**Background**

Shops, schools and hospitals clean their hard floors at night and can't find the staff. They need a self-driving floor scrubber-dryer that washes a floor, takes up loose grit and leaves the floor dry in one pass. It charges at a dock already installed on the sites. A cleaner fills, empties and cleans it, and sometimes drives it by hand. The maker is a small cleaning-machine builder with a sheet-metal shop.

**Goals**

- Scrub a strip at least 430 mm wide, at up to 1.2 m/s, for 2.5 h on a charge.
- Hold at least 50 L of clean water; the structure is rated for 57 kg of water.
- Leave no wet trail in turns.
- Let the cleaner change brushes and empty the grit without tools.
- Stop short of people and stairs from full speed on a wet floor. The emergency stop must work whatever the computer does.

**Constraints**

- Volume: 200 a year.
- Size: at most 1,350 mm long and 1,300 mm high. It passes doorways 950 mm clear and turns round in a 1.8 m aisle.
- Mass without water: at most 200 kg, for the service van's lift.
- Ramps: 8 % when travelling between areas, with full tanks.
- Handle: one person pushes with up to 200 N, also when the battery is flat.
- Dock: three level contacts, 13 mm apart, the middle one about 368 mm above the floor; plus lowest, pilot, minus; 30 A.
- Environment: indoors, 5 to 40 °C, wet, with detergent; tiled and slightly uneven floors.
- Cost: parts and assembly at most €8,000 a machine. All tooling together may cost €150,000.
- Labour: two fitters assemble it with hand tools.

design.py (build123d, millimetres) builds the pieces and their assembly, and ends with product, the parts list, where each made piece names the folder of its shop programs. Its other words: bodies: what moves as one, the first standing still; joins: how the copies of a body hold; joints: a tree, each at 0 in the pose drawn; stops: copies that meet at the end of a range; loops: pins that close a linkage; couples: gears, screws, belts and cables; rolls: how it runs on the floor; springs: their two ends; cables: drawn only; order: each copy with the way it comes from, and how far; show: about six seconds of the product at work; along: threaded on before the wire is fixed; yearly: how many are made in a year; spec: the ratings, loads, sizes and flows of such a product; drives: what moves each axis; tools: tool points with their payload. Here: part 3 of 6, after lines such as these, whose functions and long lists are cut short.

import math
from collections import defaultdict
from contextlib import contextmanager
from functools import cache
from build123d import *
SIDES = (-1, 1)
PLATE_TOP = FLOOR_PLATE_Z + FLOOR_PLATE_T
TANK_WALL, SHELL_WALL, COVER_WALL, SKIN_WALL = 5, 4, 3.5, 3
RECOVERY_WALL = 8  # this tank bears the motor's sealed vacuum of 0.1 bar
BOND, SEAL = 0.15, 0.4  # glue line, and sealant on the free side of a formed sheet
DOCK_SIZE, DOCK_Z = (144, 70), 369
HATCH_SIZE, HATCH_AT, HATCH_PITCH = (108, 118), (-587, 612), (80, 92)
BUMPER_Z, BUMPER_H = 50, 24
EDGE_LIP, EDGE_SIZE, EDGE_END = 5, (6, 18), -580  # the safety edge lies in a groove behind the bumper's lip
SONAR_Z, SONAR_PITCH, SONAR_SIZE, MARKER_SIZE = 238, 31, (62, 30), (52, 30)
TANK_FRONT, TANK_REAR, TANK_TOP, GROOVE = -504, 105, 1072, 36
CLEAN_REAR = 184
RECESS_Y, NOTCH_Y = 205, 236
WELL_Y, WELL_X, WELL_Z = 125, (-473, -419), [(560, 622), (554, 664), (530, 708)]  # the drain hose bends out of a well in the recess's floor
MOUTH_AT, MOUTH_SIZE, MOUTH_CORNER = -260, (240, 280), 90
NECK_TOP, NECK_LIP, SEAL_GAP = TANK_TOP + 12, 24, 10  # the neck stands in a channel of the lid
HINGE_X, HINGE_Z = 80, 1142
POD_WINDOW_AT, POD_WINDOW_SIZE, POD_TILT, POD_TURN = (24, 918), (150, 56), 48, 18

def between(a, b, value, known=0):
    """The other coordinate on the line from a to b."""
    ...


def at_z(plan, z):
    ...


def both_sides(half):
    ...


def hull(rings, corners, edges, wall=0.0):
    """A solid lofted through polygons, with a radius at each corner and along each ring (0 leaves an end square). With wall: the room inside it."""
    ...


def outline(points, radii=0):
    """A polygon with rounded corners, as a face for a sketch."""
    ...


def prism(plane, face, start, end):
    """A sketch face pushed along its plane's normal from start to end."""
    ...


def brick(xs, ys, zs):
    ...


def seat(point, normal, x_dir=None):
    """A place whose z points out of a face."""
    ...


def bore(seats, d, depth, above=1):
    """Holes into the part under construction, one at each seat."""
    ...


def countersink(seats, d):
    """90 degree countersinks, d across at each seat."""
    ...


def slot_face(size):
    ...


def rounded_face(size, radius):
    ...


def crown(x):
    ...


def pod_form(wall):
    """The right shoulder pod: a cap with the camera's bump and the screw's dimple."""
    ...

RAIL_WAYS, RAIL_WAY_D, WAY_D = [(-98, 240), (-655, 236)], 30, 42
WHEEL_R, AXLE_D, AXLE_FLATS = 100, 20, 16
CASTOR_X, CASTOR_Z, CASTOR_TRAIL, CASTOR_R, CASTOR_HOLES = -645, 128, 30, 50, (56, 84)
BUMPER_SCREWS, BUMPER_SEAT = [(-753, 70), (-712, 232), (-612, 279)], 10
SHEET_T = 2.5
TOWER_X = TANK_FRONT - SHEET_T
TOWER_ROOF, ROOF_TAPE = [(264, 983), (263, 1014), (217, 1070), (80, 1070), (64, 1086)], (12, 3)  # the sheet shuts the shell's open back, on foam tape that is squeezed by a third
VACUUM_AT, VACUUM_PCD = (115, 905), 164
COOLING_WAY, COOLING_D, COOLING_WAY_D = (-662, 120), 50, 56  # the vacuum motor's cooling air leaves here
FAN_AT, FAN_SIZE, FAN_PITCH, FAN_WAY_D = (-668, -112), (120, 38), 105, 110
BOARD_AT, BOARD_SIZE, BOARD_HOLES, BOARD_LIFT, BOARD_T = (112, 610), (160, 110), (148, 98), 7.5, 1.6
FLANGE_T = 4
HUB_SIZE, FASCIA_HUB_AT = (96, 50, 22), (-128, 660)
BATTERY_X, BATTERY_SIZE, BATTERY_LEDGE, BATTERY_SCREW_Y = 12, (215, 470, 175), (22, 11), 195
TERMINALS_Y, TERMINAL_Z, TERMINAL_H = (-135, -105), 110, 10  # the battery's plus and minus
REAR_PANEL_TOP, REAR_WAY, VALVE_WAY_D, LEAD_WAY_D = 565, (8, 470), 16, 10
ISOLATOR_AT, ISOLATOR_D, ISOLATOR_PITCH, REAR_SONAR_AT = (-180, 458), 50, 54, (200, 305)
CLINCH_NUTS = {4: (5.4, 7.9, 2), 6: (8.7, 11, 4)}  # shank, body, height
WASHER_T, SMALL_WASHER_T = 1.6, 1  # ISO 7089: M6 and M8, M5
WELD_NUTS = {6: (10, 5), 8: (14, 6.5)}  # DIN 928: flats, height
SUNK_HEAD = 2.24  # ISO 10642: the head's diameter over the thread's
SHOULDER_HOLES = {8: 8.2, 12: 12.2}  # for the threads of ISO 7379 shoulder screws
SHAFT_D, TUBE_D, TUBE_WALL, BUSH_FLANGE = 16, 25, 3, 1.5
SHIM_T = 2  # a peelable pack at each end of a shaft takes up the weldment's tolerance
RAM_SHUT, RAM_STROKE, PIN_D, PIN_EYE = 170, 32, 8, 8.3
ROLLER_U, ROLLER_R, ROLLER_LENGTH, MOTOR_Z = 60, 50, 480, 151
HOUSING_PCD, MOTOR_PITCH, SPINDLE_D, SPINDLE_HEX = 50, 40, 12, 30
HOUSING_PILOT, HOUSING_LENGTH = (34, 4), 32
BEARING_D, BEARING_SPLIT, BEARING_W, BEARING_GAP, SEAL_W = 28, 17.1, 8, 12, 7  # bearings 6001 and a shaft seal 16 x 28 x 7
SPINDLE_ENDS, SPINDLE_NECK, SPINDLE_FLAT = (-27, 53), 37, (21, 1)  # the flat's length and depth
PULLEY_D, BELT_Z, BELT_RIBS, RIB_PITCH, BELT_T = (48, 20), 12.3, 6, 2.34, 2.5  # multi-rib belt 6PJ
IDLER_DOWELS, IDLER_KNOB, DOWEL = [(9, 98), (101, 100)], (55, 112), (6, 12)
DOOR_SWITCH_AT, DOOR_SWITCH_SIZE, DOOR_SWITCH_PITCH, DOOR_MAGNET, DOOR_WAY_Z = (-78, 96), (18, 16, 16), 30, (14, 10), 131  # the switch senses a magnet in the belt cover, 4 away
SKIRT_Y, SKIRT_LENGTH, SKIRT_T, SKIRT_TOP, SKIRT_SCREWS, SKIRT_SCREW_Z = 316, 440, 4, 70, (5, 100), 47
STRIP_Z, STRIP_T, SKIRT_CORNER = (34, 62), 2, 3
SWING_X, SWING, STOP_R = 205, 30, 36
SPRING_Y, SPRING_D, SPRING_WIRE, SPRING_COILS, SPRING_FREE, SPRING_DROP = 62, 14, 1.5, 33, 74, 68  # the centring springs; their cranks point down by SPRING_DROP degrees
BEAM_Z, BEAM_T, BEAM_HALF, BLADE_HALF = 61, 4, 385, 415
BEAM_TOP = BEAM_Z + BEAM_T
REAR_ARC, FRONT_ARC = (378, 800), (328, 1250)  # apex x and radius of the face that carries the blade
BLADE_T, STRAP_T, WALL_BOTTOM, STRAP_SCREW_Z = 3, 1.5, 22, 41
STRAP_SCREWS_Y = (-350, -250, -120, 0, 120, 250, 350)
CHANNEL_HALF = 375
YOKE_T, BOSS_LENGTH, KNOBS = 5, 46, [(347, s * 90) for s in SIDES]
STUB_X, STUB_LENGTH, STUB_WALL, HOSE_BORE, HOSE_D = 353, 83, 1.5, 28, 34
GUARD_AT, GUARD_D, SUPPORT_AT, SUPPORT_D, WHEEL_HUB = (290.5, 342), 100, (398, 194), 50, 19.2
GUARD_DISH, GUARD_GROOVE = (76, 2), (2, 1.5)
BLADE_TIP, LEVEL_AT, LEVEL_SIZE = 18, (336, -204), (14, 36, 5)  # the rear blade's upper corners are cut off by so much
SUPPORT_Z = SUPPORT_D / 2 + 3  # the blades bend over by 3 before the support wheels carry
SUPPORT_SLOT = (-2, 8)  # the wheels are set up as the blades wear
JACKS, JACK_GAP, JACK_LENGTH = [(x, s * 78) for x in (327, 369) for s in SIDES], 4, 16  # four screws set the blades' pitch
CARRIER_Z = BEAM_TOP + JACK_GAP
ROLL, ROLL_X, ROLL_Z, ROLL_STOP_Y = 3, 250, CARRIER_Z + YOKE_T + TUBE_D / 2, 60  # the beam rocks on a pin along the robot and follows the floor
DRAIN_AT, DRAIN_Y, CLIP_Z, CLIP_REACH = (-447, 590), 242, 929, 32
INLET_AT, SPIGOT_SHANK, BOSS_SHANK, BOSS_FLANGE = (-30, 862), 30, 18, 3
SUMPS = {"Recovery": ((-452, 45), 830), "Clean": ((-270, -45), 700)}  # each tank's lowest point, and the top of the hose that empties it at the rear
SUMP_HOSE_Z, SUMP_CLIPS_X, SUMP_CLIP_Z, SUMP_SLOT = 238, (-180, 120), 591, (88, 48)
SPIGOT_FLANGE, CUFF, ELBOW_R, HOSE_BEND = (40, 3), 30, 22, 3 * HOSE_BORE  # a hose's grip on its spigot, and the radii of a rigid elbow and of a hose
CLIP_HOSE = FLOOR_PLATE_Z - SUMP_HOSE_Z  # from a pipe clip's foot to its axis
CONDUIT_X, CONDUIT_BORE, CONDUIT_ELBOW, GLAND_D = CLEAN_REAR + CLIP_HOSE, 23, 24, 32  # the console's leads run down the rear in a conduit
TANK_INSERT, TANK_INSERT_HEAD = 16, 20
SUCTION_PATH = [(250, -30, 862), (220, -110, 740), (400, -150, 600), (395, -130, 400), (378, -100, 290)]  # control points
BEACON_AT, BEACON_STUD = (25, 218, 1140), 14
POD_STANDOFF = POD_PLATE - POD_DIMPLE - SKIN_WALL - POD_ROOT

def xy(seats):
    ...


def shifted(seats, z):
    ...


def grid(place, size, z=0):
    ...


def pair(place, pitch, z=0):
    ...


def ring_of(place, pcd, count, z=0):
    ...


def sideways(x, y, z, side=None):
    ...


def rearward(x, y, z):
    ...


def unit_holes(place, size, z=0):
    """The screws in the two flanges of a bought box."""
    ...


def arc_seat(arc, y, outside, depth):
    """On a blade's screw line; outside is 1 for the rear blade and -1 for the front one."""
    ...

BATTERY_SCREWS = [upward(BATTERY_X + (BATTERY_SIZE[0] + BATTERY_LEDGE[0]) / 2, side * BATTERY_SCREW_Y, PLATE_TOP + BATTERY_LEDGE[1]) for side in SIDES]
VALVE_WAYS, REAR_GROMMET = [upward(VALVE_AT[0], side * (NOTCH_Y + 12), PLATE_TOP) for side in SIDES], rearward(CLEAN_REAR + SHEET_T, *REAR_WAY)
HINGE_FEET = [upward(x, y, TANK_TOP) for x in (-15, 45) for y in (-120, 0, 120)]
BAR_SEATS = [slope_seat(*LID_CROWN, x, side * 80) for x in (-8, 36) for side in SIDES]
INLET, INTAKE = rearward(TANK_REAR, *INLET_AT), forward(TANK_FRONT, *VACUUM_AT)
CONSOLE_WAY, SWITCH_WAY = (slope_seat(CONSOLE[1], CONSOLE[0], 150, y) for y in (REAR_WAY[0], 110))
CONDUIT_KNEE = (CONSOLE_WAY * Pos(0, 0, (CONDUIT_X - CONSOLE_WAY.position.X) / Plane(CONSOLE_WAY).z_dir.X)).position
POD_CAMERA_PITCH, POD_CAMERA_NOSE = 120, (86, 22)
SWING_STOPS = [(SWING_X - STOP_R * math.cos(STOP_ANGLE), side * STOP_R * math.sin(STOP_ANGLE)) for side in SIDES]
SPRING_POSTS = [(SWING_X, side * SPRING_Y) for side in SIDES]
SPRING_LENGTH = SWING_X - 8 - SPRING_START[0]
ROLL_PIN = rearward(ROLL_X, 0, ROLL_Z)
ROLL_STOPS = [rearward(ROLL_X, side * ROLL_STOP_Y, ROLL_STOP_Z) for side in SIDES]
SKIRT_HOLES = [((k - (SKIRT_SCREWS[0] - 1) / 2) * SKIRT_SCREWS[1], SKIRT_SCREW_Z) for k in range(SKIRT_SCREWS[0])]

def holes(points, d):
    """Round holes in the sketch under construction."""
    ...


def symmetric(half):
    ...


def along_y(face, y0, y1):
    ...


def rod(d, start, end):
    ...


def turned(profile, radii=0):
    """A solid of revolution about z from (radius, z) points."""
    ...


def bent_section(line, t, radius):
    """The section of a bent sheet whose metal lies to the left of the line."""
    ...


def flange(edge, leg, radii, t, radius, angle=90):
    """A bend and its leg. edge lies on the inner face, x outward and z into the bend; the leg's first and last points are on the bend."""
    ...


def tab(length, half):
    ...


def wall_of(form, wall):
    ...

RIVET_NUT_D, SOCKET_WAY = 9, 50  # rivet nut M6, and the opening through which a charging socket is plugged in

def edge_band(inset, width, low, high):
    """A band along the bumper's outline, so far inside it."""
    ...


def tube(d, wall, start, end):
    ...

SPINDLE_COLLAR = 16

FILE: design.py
def skirt_layer(y, zs, t, length):
    with BuildPart() as layer:
        with BuildSketch(Plane.XZ.offset(y)):
            with Locations((0, sum(zs) / 2)):
                RectangleRounded(length, zs[1] - zs[0], SKIRT_CORNER)
            holes(SKIRT_HOLES, 5.5)
        extrude(amount=t)
    return layer.part


def make_skirt():
    return skirt_layer(SKIRT_Y, (1, SKIRT_TOP - 5), SKIRT_T, SKIRT_LENGTH)


def make_skirt_strip():
    return skirt_layer(SKIRT_Y + SKIRT_T, STRIP_Z, STRIP_T, SKIRT_LENGTH - 2)


# ---------------------------------------------------------------- squeegee

def make_yoke():
    half, radius = SPRING_Y + 14, 6
    root = ROLL_X - YOKE_T - radius
    with BuildPart() as yoke:
        with BuildSketch(Plane.XY.offset(BEAM_TOP)):
            add(outline(both_sides([(SWING_X - 26, half), (root, half)]), [10, 0, 0, 10]))
            holes([(SWING_X, 0)], SHOULDER_HOLES[12])
            holes(SWING_STOPS + SPRING_POSTS, SHOULDER_HOLES[8])
        extrude(amount=YOKE_T)
        add(flange(Plane((root, 0, BEAM_TOP + YOKE_T), (1, 0, 0), (0, 0, 1)), tab(30, half), [0, 12, 12, 0], YOKE_T, radius))
        bore([ROLL_PIN], SHOULDER_HOLES[12], YOKE_T + 1)
        bore(ROLL_STOPS, SHOULDER_HOLES[8], YOKE_T + 1)
    return yoke.part


def make_beam_carrier():
    (x, y), r = KNOBS[1], 3.5
    radii = [6, 20, 6, 6, 15]
    with BuildPart() as carrier:  # the knobs' slots open to the rear, so that the beam breaks away on a knock
        with BuildSketch(Plane.XY.offset(CARRIER_Z)):
            add(outline(both_sides([(ROLL_X + 1, ROLL_STOP_Y + 12), (318, y + 20), (x + 32, y + 20), (x + 32, y - 24), (320, 40)]), radii + radii[::-1]))
            with Locations(*((x + 20, v) for _, v in KNOBS)):
                SlotCenterToCenter(40, 2 * r, mode=Mode.SUBTRACT)
            holes(JACKS, 6)
        extrude(amount=YOKE_T)
    return carrier.part


def make_centring_spring():
    return tube(SPRING_D, SPRING_WIRE, 0, SPRING_LENGTH)


def arc_point(arc, offset, y):
    return arc[0] - arc[1] + math.sqrt((arc[1] + offset) ** 2 - y ** 2), y


def crescent(over, half):
    """The plan between the two blades' faces, wider by over on each side."""
    rear, front = ([arc_point(arc, offset, v) for v in (-half, 0, half)] for arc, offset in ((REAR_ARC, over), (FRONT_ARC, -over)))
    return Face(Wire([Edge.make_three_point_arc(*rear), Edge.make_line(rear[2], front[2]), Edge.make_three_point_arc(*front[::-1]), Edge.make_line(front[0], rear[0])]))


def make_channel_plate():
    with BuildPart() as plate:  # it keeps the channel low, so that the air runs fast enough to carry the water
        with BuildSketch(Plane.XY.offset(WALL_BOTTOM)):
            add(crescent(-BEAM_T - 0.15, CHANNEL_HALF))
            holes([(STUB_X, 0)], HOSE_BORE + 0.3)
        extrude(amount=SHEET_T)
    return plate.part


def make_beam_plate():
    x, y = SUPPORT_AT
    root = y - 2 * BEAM_T
    with BuildPart() as plate:
        with BuildSketch(Plane.XY.offset(BEAM_Z)):
            add(crescent(BLADE_T + STRAP_T, BEAM_HALF))
            for side in SIDES:
                add(outline([(345, side * root), (x + 18, side * root), (x + 18, side * (root - 34)), (345, side * (root - 50))], [0, 0, 8, 0]))
            holes([(STUB_X, 0)], HOSE_BORE + 0.3)
            holes(KNOBS, 6.6)
            holes([(GUARD_AT[0], side * GUARD_AT[1]) for side in SIDES], SHOULDER_HOLES[8])
        extrude(amount=BEAM_T)
        for side in SIDES:
            add(flange(Plane((x, side * root, BEAM_Z), (0, side, 0), (0, 0, -1)), tab(42, 18), [0, 12, 12, 0], BEAM_T, BEAM_T))
        with BuildSketch(Plane.XZ):
            with Locations((x, SUPPORT_Z + sum(SUPPORT_SLOT) / 2)):
                SlotCenterToCenter(SUPPORT_SLOT[1] - SUPPORT_SLOT[0], 8.4, rotation=90)
        extrude(amount=y + 1, both=True, mode=Mode.SUBTRACT)
    return plate.part


# Rolled strips of the suction channel: arc, side, inner radius, thickness, half span, bottom, hole
STRIPS = {"Rear wall": (REAR_ARC, 1, REAR_ARC[1] - BEAM_T, BEAM_T, BEAM_HALF - 2, WALL_BOTTOM, 4),
          "Rear blade": (REAR_ARC, 1, REAR_ARC[1], BLADE_T, BLADE_HALF, 0, 4.5),
          "Rear strap": (REAR_ARC, 1, REAR_ARC[1] + BLADE_T, STRAP_T, BEAM_HALF - 2, WALL_BOTTOM, 4.5),
          "Front wall": (FRONT_ARC, -1, FRONT_ARC[1], BEAM_T, BEAM_HALF - 2, WALL_BOTTOM, 4),
          "Front blade": (FRONT_ARC, -1, FRONT_ARC[1] - BLADE_T, BLADE_T, BEAM_HALF - 2, 0, 4.5),
          "Front strap": (FRONT_ARC, -1, FRONT_ARC[1] - BLADE_T - STRAP_T, STRAP_T, BEAM_HALF - 2, WALL_BOTTOM, 4.5)}
BLADE_NOTCHES, NOTCH_SIZE = (-300, -180, -60, 60, 180, 300), (6, 8)  # they let the water into the channel


def strip_span(name):
    arc, _, _, _, half, _, _ = STRIPS[name]
    return math.degrees(math.asin(half / arc[1]))


def strip_top(name):
    return BEAM_Z if "wall" in name else BEAM_Z - 0.5


def rolled_strip(name):
    arc, outside, radius, t, _, bottom, hole = STRIPS[name]
    centre, span = Pos(arc[0] - arc[1], 0, 0), strip_span(name)
    with BuildPart() as strip:
        with BuildSketch(Plane(centre * Rot(0, 0, -span) * Plane.XZ.location)):
            with Locations((radius, bottom)):
                Rectangle(t, strip_top(name) - bottom, align=Align.MIN)
        revolve(axis=Axis(centre.position, (0, 0, 1)), revolution_arc=2 * span)
        bore([arc_seat(arc, y, outside, 6) for y in STRAP_SCREWS_Y], hole, 12)
        if name == "Rear blade":
            top, cut = strip_top(name) - STRAP_SCREW_Z, BLADE_TIP + 1
            add([arc_seat(arc, end * BLADE_HALF, outside, 0) * prism(Plane.XY, outline([(top + 1, -end), (top + 1, end * cut), (top - cut, -end)]), -2, 6) for end in SIDES], mode=Mode.SUBTRACT)
        if name == "Front blade":
            add([arc_seat(arc, y, outside, 0) * brick((-STRAP_SCREW_Z - 1, NOTCH_SIZE[1] - STRAP_SCREW_Z), (-NOTCH_SIZE[0] / 2, NOTCH_SIZE[0] / 2), (-2, 6)) for y in BLADE_NOTCHES], mode=Mode.SUBTRACT)
    return strip.part


def make_rear_wall():
    return rolled_strip("Rear wall")


def make_rear_blade():
    return rolled_strip("Rear blade")


def make_rear_strap():
    return rolled_strip("Rear strap")


def make_front_wall():
    return rolled_strip("Front wall")


def make_front_blade():
    return rolled_strip("Front blade")


def make_front_strap():
    return rolled_strip("Front strap")


WHEEL_BORE, WHEEL_BOSS, WHEEL_STEP, WHEEL_CROWN = 10.1, 26, 2, 3  # acetal wheels that run on shoulder screws


def make_guard_wheel():
    """Dished on top, with a groove round its rim."""
    r, (dish, deep), (width, depth) = GUARD_D / 2, GUARD_DISH, GUARD_GROOVE
    top = WHEEL_HUB + deep
    groove = (WHEEL_STEP + top - width) / 2
    rim = [(r, WHEEL_STEP), (r, groove), (r - depth, groove), (r - depth, groove + width), (r, groove + width), (r, top)]
    profile = [(WHEEL_BORE / 2, 0), (WHEEL_BOSS / 2, 0), (WHEEL_BOSS / 2, WHEEL_STEP), *rim, (dish / 2 + deep, top), (dish / 2, WHEEL_HUB), (WHEEL_BORE / 2, WHEEL_HUB)]
    with BuildPart() as wheel:
        add(turned(profile, [0, 0, 0, WHEEL_CROWN, 0, 0, 0, 0, WHEEL_CROWN, 0, 0, 0]))
    return wheel.part


def make_support_wheel():
    r, low, high = SUPPORT_D / 2, WHEEL_STEP, WHEEL_HUB - WHEEL_STEP
    with BuildPart() as wheel:
        add(turned([(WHEEL_BORE / 2, 0), (WHEEL_BOSS / 2, 0), (WHEEL_BOSS / 2, low), (r, low), (r, high), (WHEEL_BOSS / 2, high), (WHEEL_BOSS / 2, WHEEL_HUB), (WHEEL_BORE / 2, WHEEL_HUB)], [0, 0, 0, WHEEL_CROWN, WHEEL_CROWN, 0, 0, 0]))
    return wheel.part


# ---------------------------------------------------------------- small fittings

BAR_HALF, LEAF_X, KNUCKLE_R, HINGE_PIN, BARREL = 108, -20, 20, (12, 30), (16, 46)
HUMP_X, HUMP_CORNER = (44, 52), 10  # bar and blocks make one flat-topped hump
HINGE_ANGLE, LID_STOP = (100, 50, 5), 10  # the angle's foot reaches forward under the lid; its upright stands so far ahead of the axis
ANGLE_SEAT = Pos(HINGE_X - LID_STOP, 0, TANK_TOP) * Rot(0, 0, 180)
ANGLE_SCREWS = [ANGLE_SEAT.inverse() * s for s in shifted(HINGE_FEET, HINGE_ANGLE[2])]


def make_hinge_bar():
    (foot, brow), rear, top = HUMP_X, HINGE_X + KNUCKLE_R, HINGE_Z + KNUCKLE_R
    with BuildPart() as bar:
        with BuildSketch(Plane.XZ):
            add(outline([(LEAF_X, crown(LEAF_X)), (HINGE_X - 10, crown(HINGE_X - 10)), (rear, HINGE_Z), (rear, top), (brow, top), (foot, crown(foot) + 5), (LEAF_X, crown(LEAF_X) + 5)], [0, 0, 0, HUMP_CORNER, HUMP_CORNER, 0, 0]))
            with Locations((HINGE_X, HINGE_Z)):
                Circle(KNUCKLE_R)
                with Locations((14, -LID_STOP)):
                    Rectangle(9, 7, align=Align.MIN)  # this rib meets the angle when the lid is open
                Circle(HINGE_PIN[0] / 2 - 0.5, mode=Mode.SUBTRACT)
        extrude(amount=BAR_HALF, both=True)
        bore([sideways(HINGE_X, side * BAR_HALF, HINGE_Z) for side in SIDES], *HINGE_PIN)
        bore(shifted(BAR_SEATS, 6), 6.6, 7)
    return bar.part


def make_hinge_block():
    wall, height = HINGE_ANGLE[2], HINGE_Z - TANK_TOP
    with BuildPart() as block:
        with BuildSketch(Plane.XZ):
            RectangleRounded(2 * KNUCKLE_R, 2 * KNUCKLE_R, HUMP_CORNER)
            Rectangle(2 * LID_STOP, height, align=(Align.CENTER, Align.MAX))
            with Locations((0, wall - height)):
                RectangleRounded(2 * (LID_STOP - wall), height - KNUCKLE_R - wall, 3, align=(Align.CENTER, Align.MIN), mode=Mode.SUBTRACT)
            Circle(BARREL[0] / 2, mode=Mode.SUBTRACT)
        extrude(amount=BARREL[1] / 2, both=True)
    return block.part


def make_hinge_angle():
    foot, upright, wall = HINGE_ANGLE
    with BuildPart() as angle:
        with BuildSketch(Plane.XZ):
            Rectangle(foot, wall, align=Align.MIN)
            Rectangle(wall, upright, align=Align.MIN)
        extrude(amount=BAR_HALF + 2 + BARREL[1], both=True)
        bore(ANGLE_SCREWS, 6.6, wall + 1)
        countersink(ANGLE_SCREWS, 6 * SUNK_HEAD)
    return angle.part


def make_sonar_bezel():
    with BuildPart() as bezel:
        with BuildSketch():
            SlotOverall(*SONAR_SIZE)
        extrude(amount=2.5)
        chamfer(bezel.edges().group_by(Axis.Z)[-1], 1)
        bore(pair(Pos(), SONAR_PITCH, 2.5), 22.2, 3)
    return bezel.part


HATCH_T = 3


def make_hatch():
    with BuildPart() as hatch:
        with BuildSketch():
            RectangleRounded(*HATCH_SIZE, 20)
        extrude(amount=HATCH_T)
        fillet(hatch.edges().group_by(Axis.Z)[-1], 2)
        bore(grid(Pos(), HATCH_PITCH, HATCH_T), 4.5, 4)
        bore(grid(Pos(), HATCH_PITCH, HATCH_T), 8.5, 1)
        bore([Pos(0, 0, HATCH_T)], 22.5, 4)
        with BuildSketch(Plane.XY.offset(HATCH_T)):
            with Locations((0, 50)):
                SlotOverall(40, 6)
        extrude(amount=-0.5, mode=Mode.SUBTRACT)
    return hatch.part


DOCK_DEPTH, DOCK_WALL, DOCK_PITCH, DOCK_RIB = 16, 2, 13, (106, 2, 5.5)  # the ribs stand between the contacts, and proud of them
CONTACT_SIZE, CONTACT_STUDS, CONTACT_NUT, EYE_T = (104, 10, 4), 72, (4, 7, 3.2), 0.8
LUG_KEY, LUG_KEY_AT = (8, 1.6, 8), (13, 3.85)  # two ribs behind keep each cable lug from turning onto its neighbour
DOCK_CONTACTS = [Pos(0, k * DOCK_PITCH, BOND - DOCK_DEPTH) for k in (-1, 0, 1)]  # plus, pilot, minus


def dock_pocket(wall):
    w, h = DOCK_SIZE
    rings = [((w - 13, h - 13), BOND), ((w - 26, h - 18), BOND - DOCK_DEPTH - DOCK_WALL)]
    return Solid.make_loft([(Plane.XY.offset(z + wall) * rounded_face((a - 2 * wall, b - 2 * wall), 6 - wall)).outer_wire() for (a, b), z in rings])

def make_dock_insert():
    with BuildPart() as dock:
        with BuildSketch(Plane.XY.offset(BOND)):
            RectangleRounded(*DOCK_SIZE, 6)
        extrude(amount=DOCK_WALL)
        wall_of(dock_pocket, DOCK_WALL)
        with BuildSketch(Plane.XY.offset(BOND - DOCK_DEPTH)):
            with GridLocations(0, DOCK_PITCH, 1, len(DOCK_CONTACTS) + 1):
                Rectangle(*DOCK_RIB[:2])
        extrude(amount=DOCK_RIB[2], taper=2)
        with BuildSketch(Plane.XY.offset(BOND - DOCK_DEPTH - DOCK_WALL)):
            with Locations([contact * Pos(CONTACT_STUDS / 2 - LUG_KEY_AT[0], side * LUG_KEY_AT[1], DOCK_DEPTH - BOND) for contact in DOCK_CONTACTS for side in SIDES]):
                Rectangle(*LUG_KEY[:2])
        extrude(amount=-LUG_KEY[2], taper=1)
        bore([s for contact in DOCK_CONTACTS for s in pair(contact, CONTACT_STUDS)], 4.5, 3)
    return dock.part


def make_pod_window():
    with BuildPart() as window:
        with BuildSketch():
            RectangleRounded(*POD_WINDOW_SIZE, 9)
        extrude(amount=2)
        with BuildSketch(Plane.XY.offset(2)):
            SlotOverall(POD_CAMERA_NOSE[0] + 10, POD_CAMERA_NOSE[1] + 10)
        extrude(amount=1)
        add(prism(Plane.XY, slot_face((POD_CAMERA_NOSE[0] + 1, POD_CAMERA_NOSE[1] + 1)), -1, 5), mode=Mode.SUBTRACT)
        bore(pair(Pos(), POD_CAMERA_PITCH, 2), 3.4, 3)
    return window.part


CLIP_WALL, CLIP_WIDTH, CLIP_TOP, CLIP_WAY = 3, 26, DRAIN_Y - RECESS_Y + 8, 12


def clip_moulding():
    reach, t, top = DRAIN_Y - RECESS_Y, CLIP_WALL, CLIP_TOP
    left, rib = -CLIP_REACH - HOSE_BORE / 2 - t, HOSE_BORE / 2 - CLIP_REACH
    with BuildPart() as clip:
        with BuildSketch(Plane.XZ):
            add(outline([(left, 0), (11, 0), (11, top), (left, top)], [1, 1, 4, 1]))
            holes([(-CLIP_REACH, reach)], HOSE_BORE)
            add(outline([(rib + t, t), (11 - t, t), (11 - t, top - t), (rib + t, top - t)], 1.5), mode=Mode.SUBTRACT)
            add(outline([(left + t, t), (rib, t), (rib, reach - 9), (rib - 8, reach - 17), (left + t + 8, reach - 17), (left + t, reach - 9)], [1.5, 1.5, 1, 8, 8, 1]), mode=Mode.SUBTRACT)
        extrude(amount=CLIP_WIDTH / 2, both=True, taper=0.6)
    return clip.part


def make_hose_clip():
    with BuildPart() as clip:
        add(clip_moulding())
        bore([Pos(0, 0, CLIP_WALL)], 6.6, CLIP_WALL + 1)
        bore([Pos(0, 0, CLIP_TOP)], CLIP_WAY, CLIP_WALL + 1)
    return clip.part


def make_beacon_foot():
    x, y, z = BEACON_AT
    with BuildPart() as foot:
        for wall, mode in ((0, Mode.ADD), (SHEET_T, Mode.SUBTRACT)):
            with BuildSketch(Plane((x, y, z - wall))):
                RectangleRounded(66 - 2 * wall, 62 - 2 * wall, 14 - wall)
            extrude(amount=-62, mode=mode)
        bore([Pos(x, y, z)], 22.5, SHEET_T + 1)
        add(pod_form(-BOND), mode=Mode.SUBTRACT)
    return foot.part


# ---------------------------------------------------------------- bought parts, modelled simply

def solid_of(*parts, less=()):
    with BuildPart() as part:
        add(list(parts))
        if less:
            add(list(less), mode=Mode.SUBTRACT)
    return part.part


def disc(d, start, end, x=0, y=0):
    return rod(d, (x, y, start), (x, y, end))


def hexagon(flats, start, end):
    r = flats / math.sqrt(3)
    return prism(Plane.XY, outline([(r * math.cos(k * math.pi / 3), r * math.sin(k * math.pi / 3)) for k in range(6)]), start, end)


def pad(size, radius, start, end, x=0, y=0):
    return prism(Plane((x, y, 0)), rounded_face(size, radius), start, end)


BUTTON_HEADS = {3: (5.7, 1.65, 2), 4: (7.6, 2.2, 2.5), 5: (9.5, 2.75, 3), 6: (10.5, 3.3, 4), 8: (14, 4.4, 5)}  # ISO 7380: head, height, key


def make_screw(d, length):
    head, height, key = BUTTON_HEADS[d]
    with BuildPart() as screw:
        with BuildSketch(Plane.XZ):
            with BuildLine():
                Polyline((0.22 * head + 0.2, height), (0, height), (0, -length), (d / 2 - 0.4, -length), (d / 2, 0.4 - length), (d / 2, 0), (head / 2, 0), (head / 2, 0.15 * height))
                RadiusArc((head / 2, 0.15 * height), (0.22 * head + 0.2, height), -0.6 * head)
            make_face()
        revolve(axis=Axis.Z)
        add(hexagon(key, 0.4 * height, height + 1), mode=Mode.SUBTRACT)
    return screw.part


def make_cap_screw(length):
    return solid_of(disc(13, 0, 8), disc(8, -length, 0), less=[hexagon(6, 4, 9)])


def make_sunk_screw(d, length):
    r = SUNK_HEAD * d / 2
    return solid_of(turned([(0, 0), (0, -length), (d / 2, -length), (d / 2, d / 2 - r), (r, 0)]), less=[hexagon(BUTTON_HEADS[d][2], -0.4 * d, 1)])


def make_set_screw(d, length):
    return solid_of(disc(d, -length, 0), less=[hexagon(d / 2, -0.4 * d, 1)])


def make_dowel():
    return solid_of(disc(DOWEL[0], 0, DOWEL[1]))


def make_ring(bore_d, d, length):
    return solid_of(disc(d, 0, length), less=[disc(bore_d, -1, length + 1)])


def make_shim_pack():
    """Slotted, so that it is pushed in beside the shaft's end."""
    return solid_of(disc(TUBE_D, 0, SHIM_T), less=[disc(8.4, -1, 3), brick((-4.2, 4.2), (0, 13), (-1, 3))])


SHOULDER_SCREWS = {10: (16, 7, 8, 13), 16: (24, 11, 12, 18)}  # ISO 7379: head, its height, thread, its length


def make_shoulder_screw(d, length):
    head, height, size, tip = SHOULDER_SCREWS[d]
    return solid_of(disc(head, length, length + height), disc(d - 0.03, 0, length), disc(size, -tip, 0), less=[hexagon(d / 2, length + 0.25 * d, length + d)])


def make_nut(d, flats, height):
    return solid_of(hexagon(flats, 0, height), less=[disc(d, -1, height + 1)])


def make_nylon_nut(d, flats, body, height):
    return solid_of(hexagon(flats, 0, body), disc(0.93 * flats, body, height), less=[disc(d, -1, height + 1)])


def make_weld_nut(d):
    flats, height = WELD_NUTS[d]
    return solid_of(pad((flats, flats), 1, 0, height), less=[disc(d, -1, height + 1)])


def make_stud(d, length):
    return solid_of(disc(d, 0, length))


SLEEVE_FLANGE = (12.5, 1.5)


def make_bumper_sleeve():
    """It takes the screw's force; its flange squeezes the rubber by a tenth."""
    return solid_of(disc(SLEEVE_FLANGE[0], -1, SLEEVE_FLANGE[1] - 1), disc(9, -BUMPER_SEAT, -1), less=[disc(6.6, -BUMPER_SEAT - 1, 2)])


def make_harness_clip():
    return solid_of(rod(40, (-6, 0, 20), (6, 0, 20)), brick((-6, 6), (0, 33), (0, 2)), less=[rod(36, (-7, 0, 20), (7, 0, 20)), disc(4.5, -1, 3, 0, 26)])


def make_clinch_nut(d):
    shank, body, height = CLINCH_NUTS[d]
    return solid_of(disc(body, 0, height), disc(shank, -0.9, 0), less=[disc(d, -2, height + 1)])


def make_washer(d, t=WASHER_T, play=0.4):
    return solid_of(disc(2 * d, 0, t), less=[disc(d + play, -1, 3)])


def make_grommet(hole):
    """Rubber, drawn at its free size."""
    return solid_of(disc(hole + 4, 0, 1.5), disc(hole + 0.4, -5, 0), less=[disc(hole - 4, -6, 2)])


def make_e_clip():
    return solid_of(disc(12, 0, 0.7), less=[disc(6, -1, 1), brick((0, 7), (-2.6, 2.6), (-1, 1))])


def make_rivet_nut():
    return solid_of(disc(RIVET_NUT_D, -17, 0), less=[disc(6, -15, 1)])


def make_tank_insert():
    r, head = TANK_INSERT / 2, TANK_INSERT_HEAD / 2
    return solid_of(turned([(0, -18), (r, -18), (r, r - head), (head, 0), (0, 0)]), less=[disc(6, -15, 1)])


def make_pod_standoff():
    return solid_of(hexagon(10, 0, POD_STANDOFF), disc(6, -10, 0), less=[disc(6, POD_STANDOFF - 14, POD_STANDOFF + 1)])


def make_board_standoff():
    return solid_of(disc(4.2, 0, BOARD_LIFT + SHEET_T), less=[disc(3, -1, 11)])


def make_knob(d, neck, stem, size, length):
    lobes = [disc(d * 0.3, neck, neck + 20, 0.56 * d * math.cos(k * math.pi / 2.5), 0.56 * d * math.sin(k * math.pi / 2.5)) for k in range(5)]
    return solid_of(disc(d, neck, neck + 11), disc(stem, 0, neck), disc(size, -length, 0), less=lobes)


def make_bush(bore_d, d, length, collar):
    return solid_of(disc(collar, 0, BUSH_FLANGE), disc(d + 0.06, -length, 0), less=[disc(bore_d + 0.08, -length - 1, 3)])


def make_shaft_seal():
    """Rubber, drawn at its free size."""
    r, lip = BEARING_D / 2 + 0.1, SPINDLE_COLLAR / 2 - 0.2
    return solid_of(turned([(lip + 1, 0), (r, 0), (r, SEAL_W), (r - 1.5, SEAL_W), (r - 1.5, 2), (lip + 2, 2), (lip + 2, SEAL_W - 1), (lip, SEAL_W - 2)]))


RELEASE, LEVER_REACH, LEVER_Z, LEVER_LUG = 25, 150, (2, 6), (25, 10)  # the brake's release: its swing, and the radius and half angle of its stop


def sector(r, start, end, low, high):
    """A slice of a disc, from one angle to another."""
    return Rot(0, 0, start) * Solid.make_cylinder(r, high - low, Plane.XY.offset(low), end - start)


def make_hub_stator():
    axle, (r, half) = disc(AXLE_D, -20, 0) & brick((-AXLE_FLATS / 2, AXLE_FLATS / 2), (-20, 20), (-30, 1)), LEVER_LUG
    core = turned([(0, 0), (20, 0), (20, 16), (50, 16), (50, 24), (72, 24), (72, 58), (30, 58), (30, 64), (10, 64), (10, 80), (0, 80)])
    collars = [disc(2 * r, low, high) for low, high in ((0, LEVER_Z[0] - 0.05), (LEVER_Z[1] + 0.05, LEVER_Z[1] + 2))]
    return solid_of(axle, core, *collars, sector(r - 1, 180 - half, 180 + half, 1, LEVER_Z[1] + 1), less=[disc(11, -21, 0)])


def make_brake_lever():
    """Trodden down behind the wheel, its cam lifts the brake and stays there, past centre; a switch in the brake then bars the drives."""
    (low, high), (r, half) = LEVER_Z, LEVER_LUG
    arm, grip = pad((LEVER_REACH - 20, 18), 4, low, high, LEVER_REACH / 2 + 10), pad((30, 20), 6, low - 5, high + 5, LEVER_REACH - 14)
    return solid_of(disc(2 * r + 12, low, high), arm, grip, less=[disc(40.1, 0, 8), sector(r - 0.5, 180 - half - RELEASE, 180 + half, 0, 8)])


def make_hub_rotor():
    outside = [(20.05, 10), (86, 10), (86, 66), (92, 66), (92, 70), (72, 70), (66, 76), (31, 79), (29, 93), (0, 93)]
    inside = [(0, 80.1), (10.05, 80.1), (10.05, 64.1), (73, 64.1), (73, 15.9), (20.05, 15.9)]
    heads = [disc(8, 69, 73, x, y) for x, y in xy(ring_of(Pos(), 164, 8))]
    return solid_of(turned(outside + inside, [0, 0, 0, 0, 2, 0, 8, 2, 4] + [0] * 7), *heads, less=[disc(4, 91, 94, x, y) for x, y in xy(ring_of(Pos(), 34, 3))])


def make_tyre():
    return solid_of(turned([(86, 8), (WHEEL_R, 8), (WHEEL_R, 66), (86, 66)], [0, 7, 7, 0]))


def make_castor_plate():
    return solid_of(pad((78, 106), 8, 0, 4), disc(66, 4, 11), less=[disc(16.1, 5, 12), disc(26.1, 2, 6.1), *(disc(9, -1, 5, x, y) for x, y in xy(grid(Pos(), CASTOR_HOLES)))])


def make_castor_fork():
    drop = CASTOR_Z - CASTOR_R
    blade = along_y(outline([(-26, 17), (30, 17), (CASTOR_TRAIL + 16, drop + 14), (CASTOR_TRAIL - 16, drop + 14)], [0, 0, 10, 10]), -5, 5)
    return solid_of(disc(66, 11.05, 19), disc(16, 6, 12), disc(26, 2.05, 6.05), blade, less=[rod(12.1, (CASTOR_TRAIL, -9, drop), (CASTOR_TRAIL, 9, drop))])


def make_castor_wheels():
    return solid_of(turned([(0, -30), (CASTOR_R, -30), (CASTOR_R, -5.1), (6, -5.1), (6, 5.1), (CASTOR_R, 5.1), (CASTOR_R, 30), (0, 30)], [0, 6, 3, 0, 0, 3, 6, 0]))


def make_ram_case():
    body = [rod(20, (0, -12, 0), (0, 12, 0)), brick((-8, 8), (-12, 12), (0, 29)), pad((76, 40), 12, 28, 64, 20), disc(28, 64, 150), disc(36, 64, 134, 38)]
    return solid_of(*body, less=[rod(PIN_D + 0.1, (0, -13, 0), (0, 13, 0)), disc(20.2, 70, 76 + RAM_STROKE), disc(16.1, 70, 151)])


def make_ram_rod():
    return solid_of(disc(20, 70, 76), disc(16, 76, RAM_SHUT - 4), rod(18, (0, -12, RAM_SHUT), (0, 12, RAM_SHUT)), less=[rod(PIN_D + 0.1, (0, -13, RAM_SHUT), (0, 13, RAM_SHUT))])


MOTOR_HOLES = xy(grid(Pos(), (MOTOR_PITCH, MOTOR_PITCH)))


def make_brush_motor():
    can = turned([(0, -150), (38, -150), (38, 0), (12.5, 0), (12.5, 3), (0, 3)], [0, 6, 1, 0, 0, 0])
    return solid_of(can, less=[disc(8.1, -30, 4), disc(14.1, -30.05, -19.95), *(disc(5, -10, 1, x, y) for x, y in MOTOR_HOLES)])


def make_motor_shaft():
    return solid_of(disc(8, -20, 27), disc(14, -30, -20), less=[brick((-4, 4), (SET_SCREWS["Motor pulley"][0], 5), (5, 28))])


def pulley_rim(d):
    """A 40 degree groove for each rib of the belt."""
    grooves = [p for k in range(BELT_RIBS) for z in [BELT_Z + RIB_PITCH * (k + 0.5)] for p in ((d / 2, z - 0.75), (d / 2 - 2, z), (d / 2, z + 0.75))]
    return [(d / 2, BELT_Z - 0.8), *grooves, (d / 2, BELT_Z + BELT_RIBS * RIB_PITCH + 0.8)]


SET_SCREWS = {"Roller pulley": (SPINDLE_D / 2 - SPINDLE_FLAT[1], 8.8), "Motor pulley": (3.5, 8), "Spindle collar": (SPINDLE_D / 2 - SPINDLE_FLAT[1], 13)}  # radius of the tip's seat, z


def set_screw_hole(name):
    return rod(4, (0, 0, SET_SCREWS[name][1]), (0, 20, SET_SCREWS[name][1]))


def make_roller_pulley():
    rim, r, nose = pulley_rim(PULLEY_D[0]), SPINDLE_D / 2 + 0.01, HOUSING_PILOT[1]
    return solid_of(turned([(r, nose), (8.2, nose), (8.2, 5.5), (13, 5.5), (13, rim[0][1]), *rim, (r, rim[-1][1])]), less=[set_screw_hole("Roller pulley")])


def make_motor_pulley():
    rim = pulley_rim(PULLEY_D[1])
    return solid_of(turned([(4.01, 4.5), (9.5, 4.5), (9.5, rim[0][1]), *rim, (4.01, rim[-1][1])]), less=[set_screw_hole("Motor pulley")])


def make_spindle_collar():
    return solid_of(disc(16.4, HOUSING_PILOT[1], 8), disc(26, 8, 18), less=[disc(SPINDLE_D + 0.02, -1, 19), set_screw_hole("Spindle collar")])


def make_belt():
    span = math.hypot(ROLLER_U, MOTOR_Z - ROLLER_R)
    s = (PULLEY_D[0] - PULLEY_D[1]) / 2 / span
    c = math.sqrt(1 - s * s)
    with BuildPart() as belt:
        with BuildSketch(Plane.XY.offset(BELT_Z)):
            for more, mode in ((BELT_T, Mode.ADD), (0.02, Mode.SUBTRACT)):
                big, small = (d / 2 + more for d in PULLEY_D)
                a, b, e, f = (big * s, -big * c), (span + small * s, -small * c), (span + small * s, small * c), (big * s, big * c)
                add(Face(Wire([Edge.make_line(a, b), Edge.make_three_point_arc(b, (span + small, 0), e), Edge.make_line(e, f), Edge.make_three_point_arc(f, (-big, 0), a)])), mode=mode)
        extrude(amount=BELT_RIBS * RIB_PITCH)
    return belt.part


def make_roller_brush():
    half = ROLLER_LENGTH / 2
    rows = [(r * math.cos(math.radians(30 * k + a)), r * math.sin(math.radians(30 * k + a))) for k in range(12) for r, a in ((28, -9), (ROLLER_R, -10), (ROLLER_R, 10), (28, 9))]
    sockets = [cut for end in SIDES for cut in (disc(44, end * (half - 24), end * (half + 1)), hexagon(SPINDLE_HEX + 0.2, *sorted((end * (half - 43.5), end * half))))]
    return solid_of(prism(Plane.XY, outline(rows), -half, half), less=sockets)


def socket_row(size):
    count = (size[0] - 12) // 16
    return [16 * k - 8 * (count - 1) for k in range(count)]


def make_box_unit(size):
    """A cased electronic unit with two mounting flanges, cooling ribs and a row of keyed sockets below and above."""
    w, h, d = size
    ribs = [brick((u - 2, u + 2), (-h, h), (d - 5, d + 1)) for u in range(-w // 2 + 15, w // 2 - 10, 12)] if w > 100 else []
    sockets = [brick((u - 6, u + 6), (end * (h / 2 + 1), end * (h / 2 - 2)), (9, 19)) for u in socket_row(size) for end in SIDES]
    return solid_of(pad((w + 24, h), 4, 0, FLANGE_T), pad((w, h), 3, FLANGE_T, d), less=[*ribs, *sockets, *(disc(4.5, -1, 5, x, y) for x, y in xy(unit_holes(Pos(), size)))])


BARB = (6.8, 4)  # for hose of 6 bore


def make_water_unit(size):
    """An in-line unit on a mounting flange, with a hose barb at each end."""
    w, h, d = size
    axis = d - h / 2
    return solid_of(pad((w + 24, h), 4, 0, FLANGE_T), pad((w - 10, h / 2), 3, FLANGE_T, axis), rod(h - 2, (-w / 2, 0, axis), (w / 2, 0, axis)), rod(BARB[0], (-w / 2 - 14, 0, axis), (w / 2 + 14, 0, axis)),
                    less=[rod(BARB[1], (-w, 0, axis), (w, 0, axis)), *(disc(4.5, -1, 5, x, y) for x, y in xy(unit_holes(Pos(), size)))])


def make_battery():
    w, length, h = BATTERY_SIZE
    posts = [rod(16, (w / 2 + TERMINAL_H, y, TERMINAL_Z), (w / 2 - 1, y, TERMINAL_Z)) for y in TERMINALS_Y]
    threads = [rod(8, (w / 2 + TERMINAL_H + 1, y, TERMINAL_Z), (w / 2 + TERMINAL_H - 14, y, TERMINAL_Z)) for y in TERMINALS_Y]
    return solid_of(pad((w + 2 * BATTERY_LEDGE[0], 2 * BATTERY_SCREW_Y + 14), 6, 0, BATTERY_LEDGE[1]), pad((w, length), 12, 0, h), *posts, less=[*threads, *(disc(5.5, -1, 20, x - BATTERY_X, y) for x, y in xy(BATTERY_SCREWS))])


FUSE_REACH = 36


def make_terminal_fuse():
    return solid_of(pad((22, FUSE_REACH + 22), 4, 0, FLANGE_T, 0, -FUSE_REACH / 2), pad((22, 22), 4, FLANGE_T, 28, 0, -FUSE_REACH), less=[disc(8.4, -1, 5)])


def make_isolator():
    studs = [disc(14, -46, -32, x) for x, _ in xy(pair(Pos(), 24))]
    return solid_of(pad((68, 68), 8, 0, FLANGE_T), disc(ISOLATOR_D, -32, 0), disc(52, FLANGE_T, 14), pad((12, 48), 5, 14, 32), *studs, less=[disc(4.5, -1, 5, x, y) for x, y in xy(grid(Pos(), (ISOLATOR_PITCH, ISOLATOR_PITCH)))])


def make_fan():
    """Its blades and filter mat lie behind the guard."""
    side, height = FAN_SIZE
    guard = [brick((u - 3, u + 3), (-v, v), (height - 4, height + 1)) for u in range(-45, 46, 9) for v in [math.sqrt((FAN_WAY_D / 2) ** 2 - (abs(u) + 4) ** 2)]]
    return solid_of(pad((side, side), 5, 0, FLANGE_T), disc(side - 2, FLANGE_T, height), less=[disc(FAN_WAY_D, -1, height - 3), *guard, *(disc(4.5, -1, 5, x, y) for x, y in xy(grid(Pos(), (FAN_PITCH, FAN_PITCH))))])


def make_roof_seal():
    """Foam tape, drawn at its free thickness."""
    width, thickness = ROOF_TAPE
    return solid_of(prism(Plane.YZ, bent_section(symmetric(TOWER_ROOF), width, 1), TOWER_X - thickness, TOWER_X))


def make_safety_edge():
    width, depth = EDGE_SIZE
    return solid_of(edge_band(EDGE_LIP + BOND, width - 2 * BOND, BUMPER_Z + 3, BUMPER_Z + depth - BOND))


def make_door_switch():
    w, h, d = DOOR_SWITCH_SIZE
    return solid_of(pad((DOOR_SWITCH_PITCH + 10, h), 3, 0, FLANGE_T), pad((w, h), 2, FLANGE_T, d), less=[disc(4.5, -1, 5, x) for x, _ in xy(pair(Pos(), DOOR_SWITCH_PITCH))])


def make_door_magnet():
    return solid_of(disc(DOOR_MAGNET[0], 0, DOOR_MAGNET[1]))


def make_drop_sensor():
    return solid_of(hexagon(17, 0, 6), disc(8, 6, 12), disc(12, -18, 0), less=[disc(8, -19, -17)])


GASKET_SEAT, AIR_OUTLETS = 36, {"working": (36, 56, 100), "cooling": (COOLING_D, 114, 85)}  # diameter, height, reach


def make_vacuum_motor():
    """With an outlet for its working air, one for its cooling air, and a socket for its two leads."""
    r = GASKET_SEAT / 2
    can = turned([(14, 14), (r, 14), (r, 3), (r + 1.5, 1.5), (26, 1.5), (26, 0), (90, 0), (90, FLANGE_T), (72, FLANGE_T), (72, 78), (45, 90), (45, 142), (0, 142), (0, 60), (14, 60)], [0] * 9 + [6, 0, 8, 0, 0, 0])
    outlets = [rod(d, (0, -10, z), (0, -reach, z)) for d, z, reach in AIR_OUTLETS.values()]
    ways = [rod(d - 10, (0, 0, z), (0, -reach - 1, z)) for d, z, reach in AIR_OUTLETS.values()]
    return solid_of(can, *outlets, brick((-60, -40), (-10, 10), (102, 130)), less=[*ways, brick((-61, -56), (-6, 6), (106, 126)), *(disc(6.6, -1, 5, x, y) for x, y in xy(ring_of(Pos(), VACUUM_PCD, 3)))])


def make_motor_gasket():
    """A sleeve behind the spigot's bead, drawn at its free size: the motor's bore squeezes its wall from 4.7 to 4."""
    bore_r, r = HOSE_BORE / 2 - 0.3, GASKET_SEAT / 2 + 0.4
    return solid_of(turned([(bore_r, 0), (r, 0), (r, 6.5), (r - 1.5, 8), (bore_r, 8)]))


SPIGOT_OUT, BEAD = 15, 0.6


def bead(z, way, more=0):
    """A barb that lets a hose or collar on from the end at z; way is 1 if that end points to +z."""
    r = HOSE_BORE / 2
    return turned([(r - 1, z), (r + more, z), (r + BEAD + more, z - 3 * way), (r + BEAD + more, z - (4 + more) * way), (r - 1, z - (4 + more) * way)])


def spigot_root(wall):
    """The flange and the shank that are spin-welded into a tank's wall."""
    return disc(SPIGOT_FLANGE[0], 0, SPIGOT_FLANGE[1]), disc(SPIGOT_SHANK, -wall, 0)


def make_spigot(out):
    return solid_of(*spigot_root(RECOVERY_WALL), disc(HOSE_BORE, -24, out), bead(out, 1), bead(-24, -1), less=[disc(HOSE_BORE - 4, -25, out + 1)])


def make_drain_spigot():
    """It ends flush with the wall's inside."""
    out = SPIGOT_FLANGE[1] + CUFF
    return solid_of(*spigot_root(RECOVERY_WALL), disc(HOSE_BORE, 0, out), bead(out, 1), less=[disc(HOSE_BORE - 4, -RECOVERY_WALL - 1, out + 1)])


def pipe_bend(start, bore_d, d, radius, angle=90):
    """A pipe that leaves a seat along its z and bends toward its x."""
    mouth = Face(Wire.make_circle(d / 2, Plane(start)), [Wire.make_circle(bore_d / 2, Plane(start))])
    return Solid.revolve(mouth, angle, Axis((start * Pos(radius, 0, 0)).position, Plane(start).y_dir))


def make_sump_elbow():
    """Nothing of it stands inside the tank, so that this runs dry."""
    drop, bore_d = PLATE_TOP - SUMP_HOSE_Z, HOSE_BORE - 4
    leg = solid_of(*spigot_root(TANK_WALL), disc(HOSE_BORE, 0, drop - ELBOW_R), less=[disc(bore_d, -TANK_WALL - 1, drop)])
    tail = solid_of(disc(HOSE_BORE, 0, CUFF + 2), bead(CUFF + 2, 1), less=[disc(bore_d, -1, CUFF + 3)])
    return solid_of(leg, pipe_bend(Pos(0, 0, drop - ELBOW_R), bore_d, HOSE_BORE, ELBOW_R), rearward(ELBOW_R, 0, drop) * tail)


def sump_cuff(tank):
    """Where a sump hose begins; the seat's x points down."""
    (x, y), _ = SUMPS[tank]
    return seat((x + ELBOW_R + 2, y, SUMP_HOSE_Z), (1, 0, 0), (0, 0, -1))


def make_sump_hose(tank):
    """From its cuff on the elbow along the floor plate, and up the rear to a cuff for the plug."""
    ((_, y), top), rear, r, bore_r = SUMPS[tank], CLEAN_REAR + DRAIN_Y - RECESS_Y, HOSE_BORE / 2, HOSE_BORE / 2 - 3
    length, foot = rear - HOSE_BEND - sump_cuff(tank).position.X, SUMP_HOSE_Z + HOSE_BEND
    along = sump_cuff(tank) * turned([(r, 0), (HOSE_D / 2, 0), (HOSE_D / 2, CUFF + 3), (r, CUFF + 8), (r, length), (bore_r, length), (bore_r, CUFF), (r, CUFF)])
    bend = pipe_bend(seat((rear - HOSE_BEND, y, SUMP_HOSE_Z), (1, 0, 0), (0, 0, 1)), 2 * bore_r, HOSE_BORE, HOSE_BEND)
    riser = Pos(rear, y, 0) * turned([(bore_r, foot), (r, foot), (r, top - 58), (18, top - 54), (18, top), (bore_r, top)])
    return solid_of(along, bend, riser)


def make_pipe_clip(hole, head):
    reach, r = CLIP_HOSE, HOSE_BORE / 2
    return solid_of(brick((-8, 8), (-r - 3, r + 3), (0, reach + 7)), less=[rod(HOSE_BORE, (-9, 0, reach), (9, 0, reach)), disc(hole, -1, reach), disc(head, FLANGE_T, reach)])


def make_conduit():
    """From its gland under the console, down the rear, to an elbow that is pushed into the rear panel's grommet."""
    (y, z), way = REAR_WAY, Plane(CONSOLE_WAY).z_dir
    lean, outer = way.get_angle(Vector(0, 0, -1)), CLEAN_REAR + SHEET_T
    cut = HOSE_BEND * math.tan(math.radians(lean) / 2)
    length = (CONDUIT_KNEE - CONSOLE_WAY.position).length - cut
    gland = solid_of(disc(GLAND_D, -14, 0), hexagon(38, 0, 8), disc(HOSE_D, 8, 26), disc(HOSE_BORE, 26, length), less=[disc(CONDUIT_BORE, -15, length + 1)])
    knee = pipe_bend(seat(CONDUIT_KNEE - Vector(0, 0, cut), (0, 0, 1), (-1, 0, 0)), CONDUIT_BORE, HOSE_BORE, HOSE_BEND, lean)
    foot, top = z + CONDUIT_ELBOW, CONDUIT_KNEE.Z - cut
    upright = solid_of(disc(HOSE_D, foot, foot + 22), disc(HOSE_BORE, foot, top), less=[disc(CONDUIT_BORE, foot - 1, top + 1)])
    start = CONDUIT_X - CONDUIT_ELBOW - outer
    stub = solid_of(disc(RAIL_WAY_D - 3.6, -10, 1.5), disc(HOSE_D, 1.5, start), less=[disc(CONDUIT_BORE, -11, start + 1)])
    elbow = pipe_bend(seat((outer + start, y, z), (1, 0, 0), (0, 0, 1)), CONDUIT_BORE, HOSE_BORE + 2, CONDUIT_ELBOW)
    return solid_of(CONSOLE_WAY * gland, knee, Pos(CONDUIT_X, y, 0) * upright, elbow, REAR_GROMMET * stub)


def make_tank_boss():
    return solid_of(disc(24, 0, BOSS_FLANGE), disc(BOSS_SHANK, BOSS_FLANGE - 12, 0), less=[disc(12, -13, 4)])


def make_float_cage():
    slots = [brick((-40, 40), (-y - 3, -y + 3), (-66, -38)) for y in range(50, 120, 12)]
    body = [disc(HOSE_BORE + 3.5, -32, -10), disc(38, -74, -32), rod(32, (0, 0, -52), (0, -36, -52)), rod(60, (0, -34, -52), (0, -126, -52))]
    return solid_of(*body, less=[disc(HOSE_BORE, -70, 0), bead(-24, -1, 0.05), rod(24, (0, 0, -52), (0, -40, -52)), rod(54, (0, -38, -52), (0, -122, -52)), *slots])


def make_debris_basket():
    slots = [brick((u - 2, u + 2), (-90, -50), (-150, -45)) for u in range(-44, 45, 11)]
    return solid_of(brick((-58, 58), (-84, 26), (-140, -30)), disc(HOSE_BORE + 3.5, -30, -10), less=[brick((-56, 56), (-82, 27), (-138, -32)), disc(HOSE_BORE, -33, 0), bead(-24, -1, 0.05), *slots])


def make_filler_cap():
    return solid_of(turned([(20, -10), (21.5, -10), (22.5, -6.5), (22, -5.5), (22, 0), (28, 0), (28, 16), (0, 16), (0, 12), (20, 12)], [0, 0, 0, 0, 0, 0, 3, 0, 0, 0]))


VALVE_BODY, VALVE_PORT, TAIL_THREAD = 22, 9, (8, 6)


def make_ball_valve():
    """Without its hose tail it turns within 19 of its axis, and clears the notch."""
    half, (d, length) = VALVE_BODY / 2, TAIL_THREAD
    ways = [disc(6, -13, VALVE_PORT + 2), rod(BARB[1], (0, 0, VALVE_PORT), (0, -half, VALVE_PORT)), rod(d, (0, length + 1 - half, VALVE_PORT), (0, -half - 1, VALVE_PORT))]
    return solid_of(disc(12, -12, 0), pad((VALVE_BODY, VALVE_BODY), 5, 0, 21), disc(8, 21, 29), pad((30, 14), 4, 29, 34, 3), less=ways)


def make_valve_tail():
    d, length = TAIL_THREAD
    return solid_of(disc(d, -length, 0), hexagon(10, 0, 3), disc(BARB[0], 3, 16), less=[disc(BARB[1], -length - 1, 17)])


def make_level_switch():
    return solid_of(hexagon(19, 0, 8), disc(12, -12, 0), disc(9, -20, -12))


def make_hose_tail():
    return solid_of(disc(9, 0, 3), disc(BARB[0], 3, 28), less=[disc(BARB[1], -1, 29)])


def ribbed_hose(path, plain, pitch):
    """A corrugated hose along a path, with a plain cuff at its start."""
    def ring(s, d):
        return Wire.make_circle(d / 2, Plane(path.position_at(s / path.length), x_dir=Vector(0.6, 0.8, 0).cross(path.tangent_at(s / path.length)), z_dir=path.tangent_at(s / path.length)))

    count = 2 * round((path.length - plain) / pitch)
    stops = [0, *(plain + (path.length - plain) * k / count for k in range(count + 1))]
    outer = Solid.make_loft([ring(s, HOSE_D - 3.5 * (k > 1 and k % 2 == 0)) for k, s in enumerate(stops)], True)
    return outer.cut(Solid.make_loft([ring(s, HOSE_BORE) for s in [0, *stops[1::2]]], True))


DRAIN_CUFF, DRAIN_TOP = 827, 1018


def make_drain_hose():
    """Drawn from its spigot: y runs up the recess. It is corrugated round the bend too."""
    reach, cuff, top = DRAIN_Y - WELL_Y, DRAIN_CUFF - DRAIN_AT[1], DRAIN_TOP - DRAIN_AT[1]
    bend, r, bore_r = HOSE_BEND, HOSE_D / 2, HOSE_BORE / 2
    ribs = [(r - 1.8 * (k % 2), bend + 4 + k * (cuff - bend - 8) / 44) for k in range(45)]
    end = [(r, cuff), (19, cuff), (19, cuff + 36), (14, cuff + 38), (14, top - 74), (16, top - 72), (16, top - 54), (18, top - 54), (18, top), (11, top), (11, cuff + 10), (bore_r, cuff)]
    riser = Pos(0, 0, reach) * Rot(-90, 0, 0) * turned([(bore_r, bend), (r, bend), *ribs, *end])
    grip = Pos(0, 0, SPIGOT_FLANGE[1]) * make_ring(HOSE_BORE, HOSE_D, reach - bend - SPIGOT_FLANGE[1])
    return solid_of(grip, pipe_bend(Pos(0, 0, reach - bend) * Rot(0, 0, 90), HOSE_BORE, HOSE_D, bend), riser)


def make_drain_cap():
    strap = along_y(outline([(16, 1), (50, 1), (50, -32), (18.2, -32), (18.2, -29), (47, -29), (47, -2), (19, -2), (19, 0), (16, 0)], [0, 15, 15, 0, 0, 12, 12, 0, 0, 0]), -4, 4)
    return solid_of(turned([(0, -10), (11.4, -10), (11.4, 0), (21, 0), (21, 6), (0, 6)], [0, 0, 0, 0, 2, 0]), strap)


def make_suction_hose():
    start = INLET.position + Vector(SPIGOT_FLANGE[1] + CUFF + 3, 0, 0)
    return solid_of(ribbed_hose(Wire([Edge.make_line(start - Vector(CUFF + 3, 0, 0), start), Edge.make_bezier(start, *SUCTION_PATH)]), CUFF + 3, 9))


def make_hole_plug():
    return solid_of(disc(CLIP_WAY + 2, 0, 0.8), disc(CLIP_WAY, -CLIP_WALL, 0), disc(CLIP_WAY + 0.6, -CLIP_WALL - 1, -CLIP_WALL), less=[disc(CLIP_WAY - 2, -CLIP_WALL - 2, 0)])


def make_spirit_level():
    return solid_of(pad(LEVEL_SIZE[:2], 6, 0, LEVEL_SIZE[2]))


def make_hose_clamp():
    return solid_of(disc(HOSE_D + 1.6, 0, 9), brick((HOSE_D / 2, HOSE_D / 2 + 7), (-6, 6), (0, 9)), less=[disc(HOSE_D - 0.8, -1, 10)])


def make_lid_seal():
    """Foam, drawn at its free height: the lid squeezes it by 30 %."""
    def layer(by, start, end):
        return pad([size + 2 * by for size in MOUTH_SIZE], MOUTH_CORNER + by, start, end)

    under = -RECOVERY_WALL - 3
    return solid_of(layer(12, 0, SEAL_GAP / 0.7), layer(0, under, 0), layer(2, under, -RECOVERY_WALL - 0.4), less=[layer(-3, under - 1, 2 * SEAL_GAP)])


LID_SWING = 90


def make_hinge_barrel():
    """Knurled outside, like its shaft; its friction clips grip the shaft over 6 mm."""
    return solid_of(disc(BARREL[0] + 0.06, 2, 2 + BARREL[1]), less=[disc(8.05, 1, 8), disc(7.97, 8, 14), disc(8.05, 14, 30), disc(11.1, 19.95, 26.05)])


def make_hinge_shaft():
    return solid_of(disc(HINGE_PIN[0] + 0.06, 2 - HINGE_PIN[1], 1.9), disc(8, 1.9, 28), disc(11, 20, 26))


def make_sonar():
    barrels = [disc(22, -COVER_WALL, 3.5, x) for x, _ in xy(pair(Pos(), SONAR_PITCH))]
    return solid_of(pad((58, 27), 6, -18, -COVER_WALL), *barrels, less=[disc(16, 2.8, 4, x) for x, _ in xy(pair(Pos(), SONAR_PITCH))])


def make_sonar_face():
    return solid_of(disc(16, 2.8, 3.3))


def make_marker():
    w, h = MARKER_SIZE
    return solid_of(prism(Plane.XY, slot_face((w + 4, h + 4)), 0, 1.5), prism(Plane.XY, slot_face((w - 2, h - 2)), 1.5, 3), disc(10.3, -12, 0))


def make_light(size):
    return solid_of(prism(Plane.XY, slot_face(size), -SKIN_WALL, 1), pad((size[0] + 6, size[1] + 8), 3, -SKIN_WALL - 6, -SKIN_WALL))


def make_camera(pitch, nose, wall, proud):
    lenses = [disc(nose[1] - 7, proud - 1, proud + 1, u * nose[0] * 0.3) for u in (-1, 0, 1)]
    return solid_of(pad((pitch + 10, nose[1] + 8), 4, -wall - 20, -wall), prism(Plane.XY, slot_face(nose), -wall, proud), less=[*lenses, *(disc(3, -wall - 8, -wall + 1, x) for x, _ in xy(pair(Pos(), pitch)))])


def make_small_sensor(d, wall):
    return solid_of(pad((32, 18), 3, -wall - 14, -wall), disc(d, -wall, 1), less=[disc(d - 5, 0.4, 2)])


def make_antenna():
    foot = at_z(symmetric([(12, -46), (36, 16), (22, 66)]), 0)
    tip = [(x, y, between((-26, 65), (26, 42), y)) for x, y in symmetric([(8, -26), (14, 0), (9, 26)])]
    return solid_of(hull([foot, tip], [[10, 30, 14, 14, 30, 10], [7, 20, 8, 8, 20, 7]], [0, 5]), less=[disc(4, -1, 8, 0, v) for v in (-22, 22)])


def panel_switch(profile, radii):
    return turned([(0, -22), (11, -22), (11, 0), *profile], [0, 0, 0, *radii])

def make_selector():
    return solid_of(panel_switch([(16, 0), (16, 8), (0, 8)], [0, 0, 0]), pad((42, 52), 14, 8, 34), less=[brick((-30, 30), (-2, 2), (26, 35))])


def make_stop_button():
    return solid_of(panel_switch([(15, 0), (15, 16), (20, 16), (20, 28), (0, 30)], [0, 0, 1, 5, 0]))


def make_key_switch():
    return solid_of(panel_switch([(15, 0), (14, 10), (0, 10)], [0, 2, 0]), less=[brick((-1, 1), (-5, 5), (4, 11))])


HUB_SCREWS = [(-x, y) for x, y in xy(unit_holes(Pos(), HUB_SIZE))]
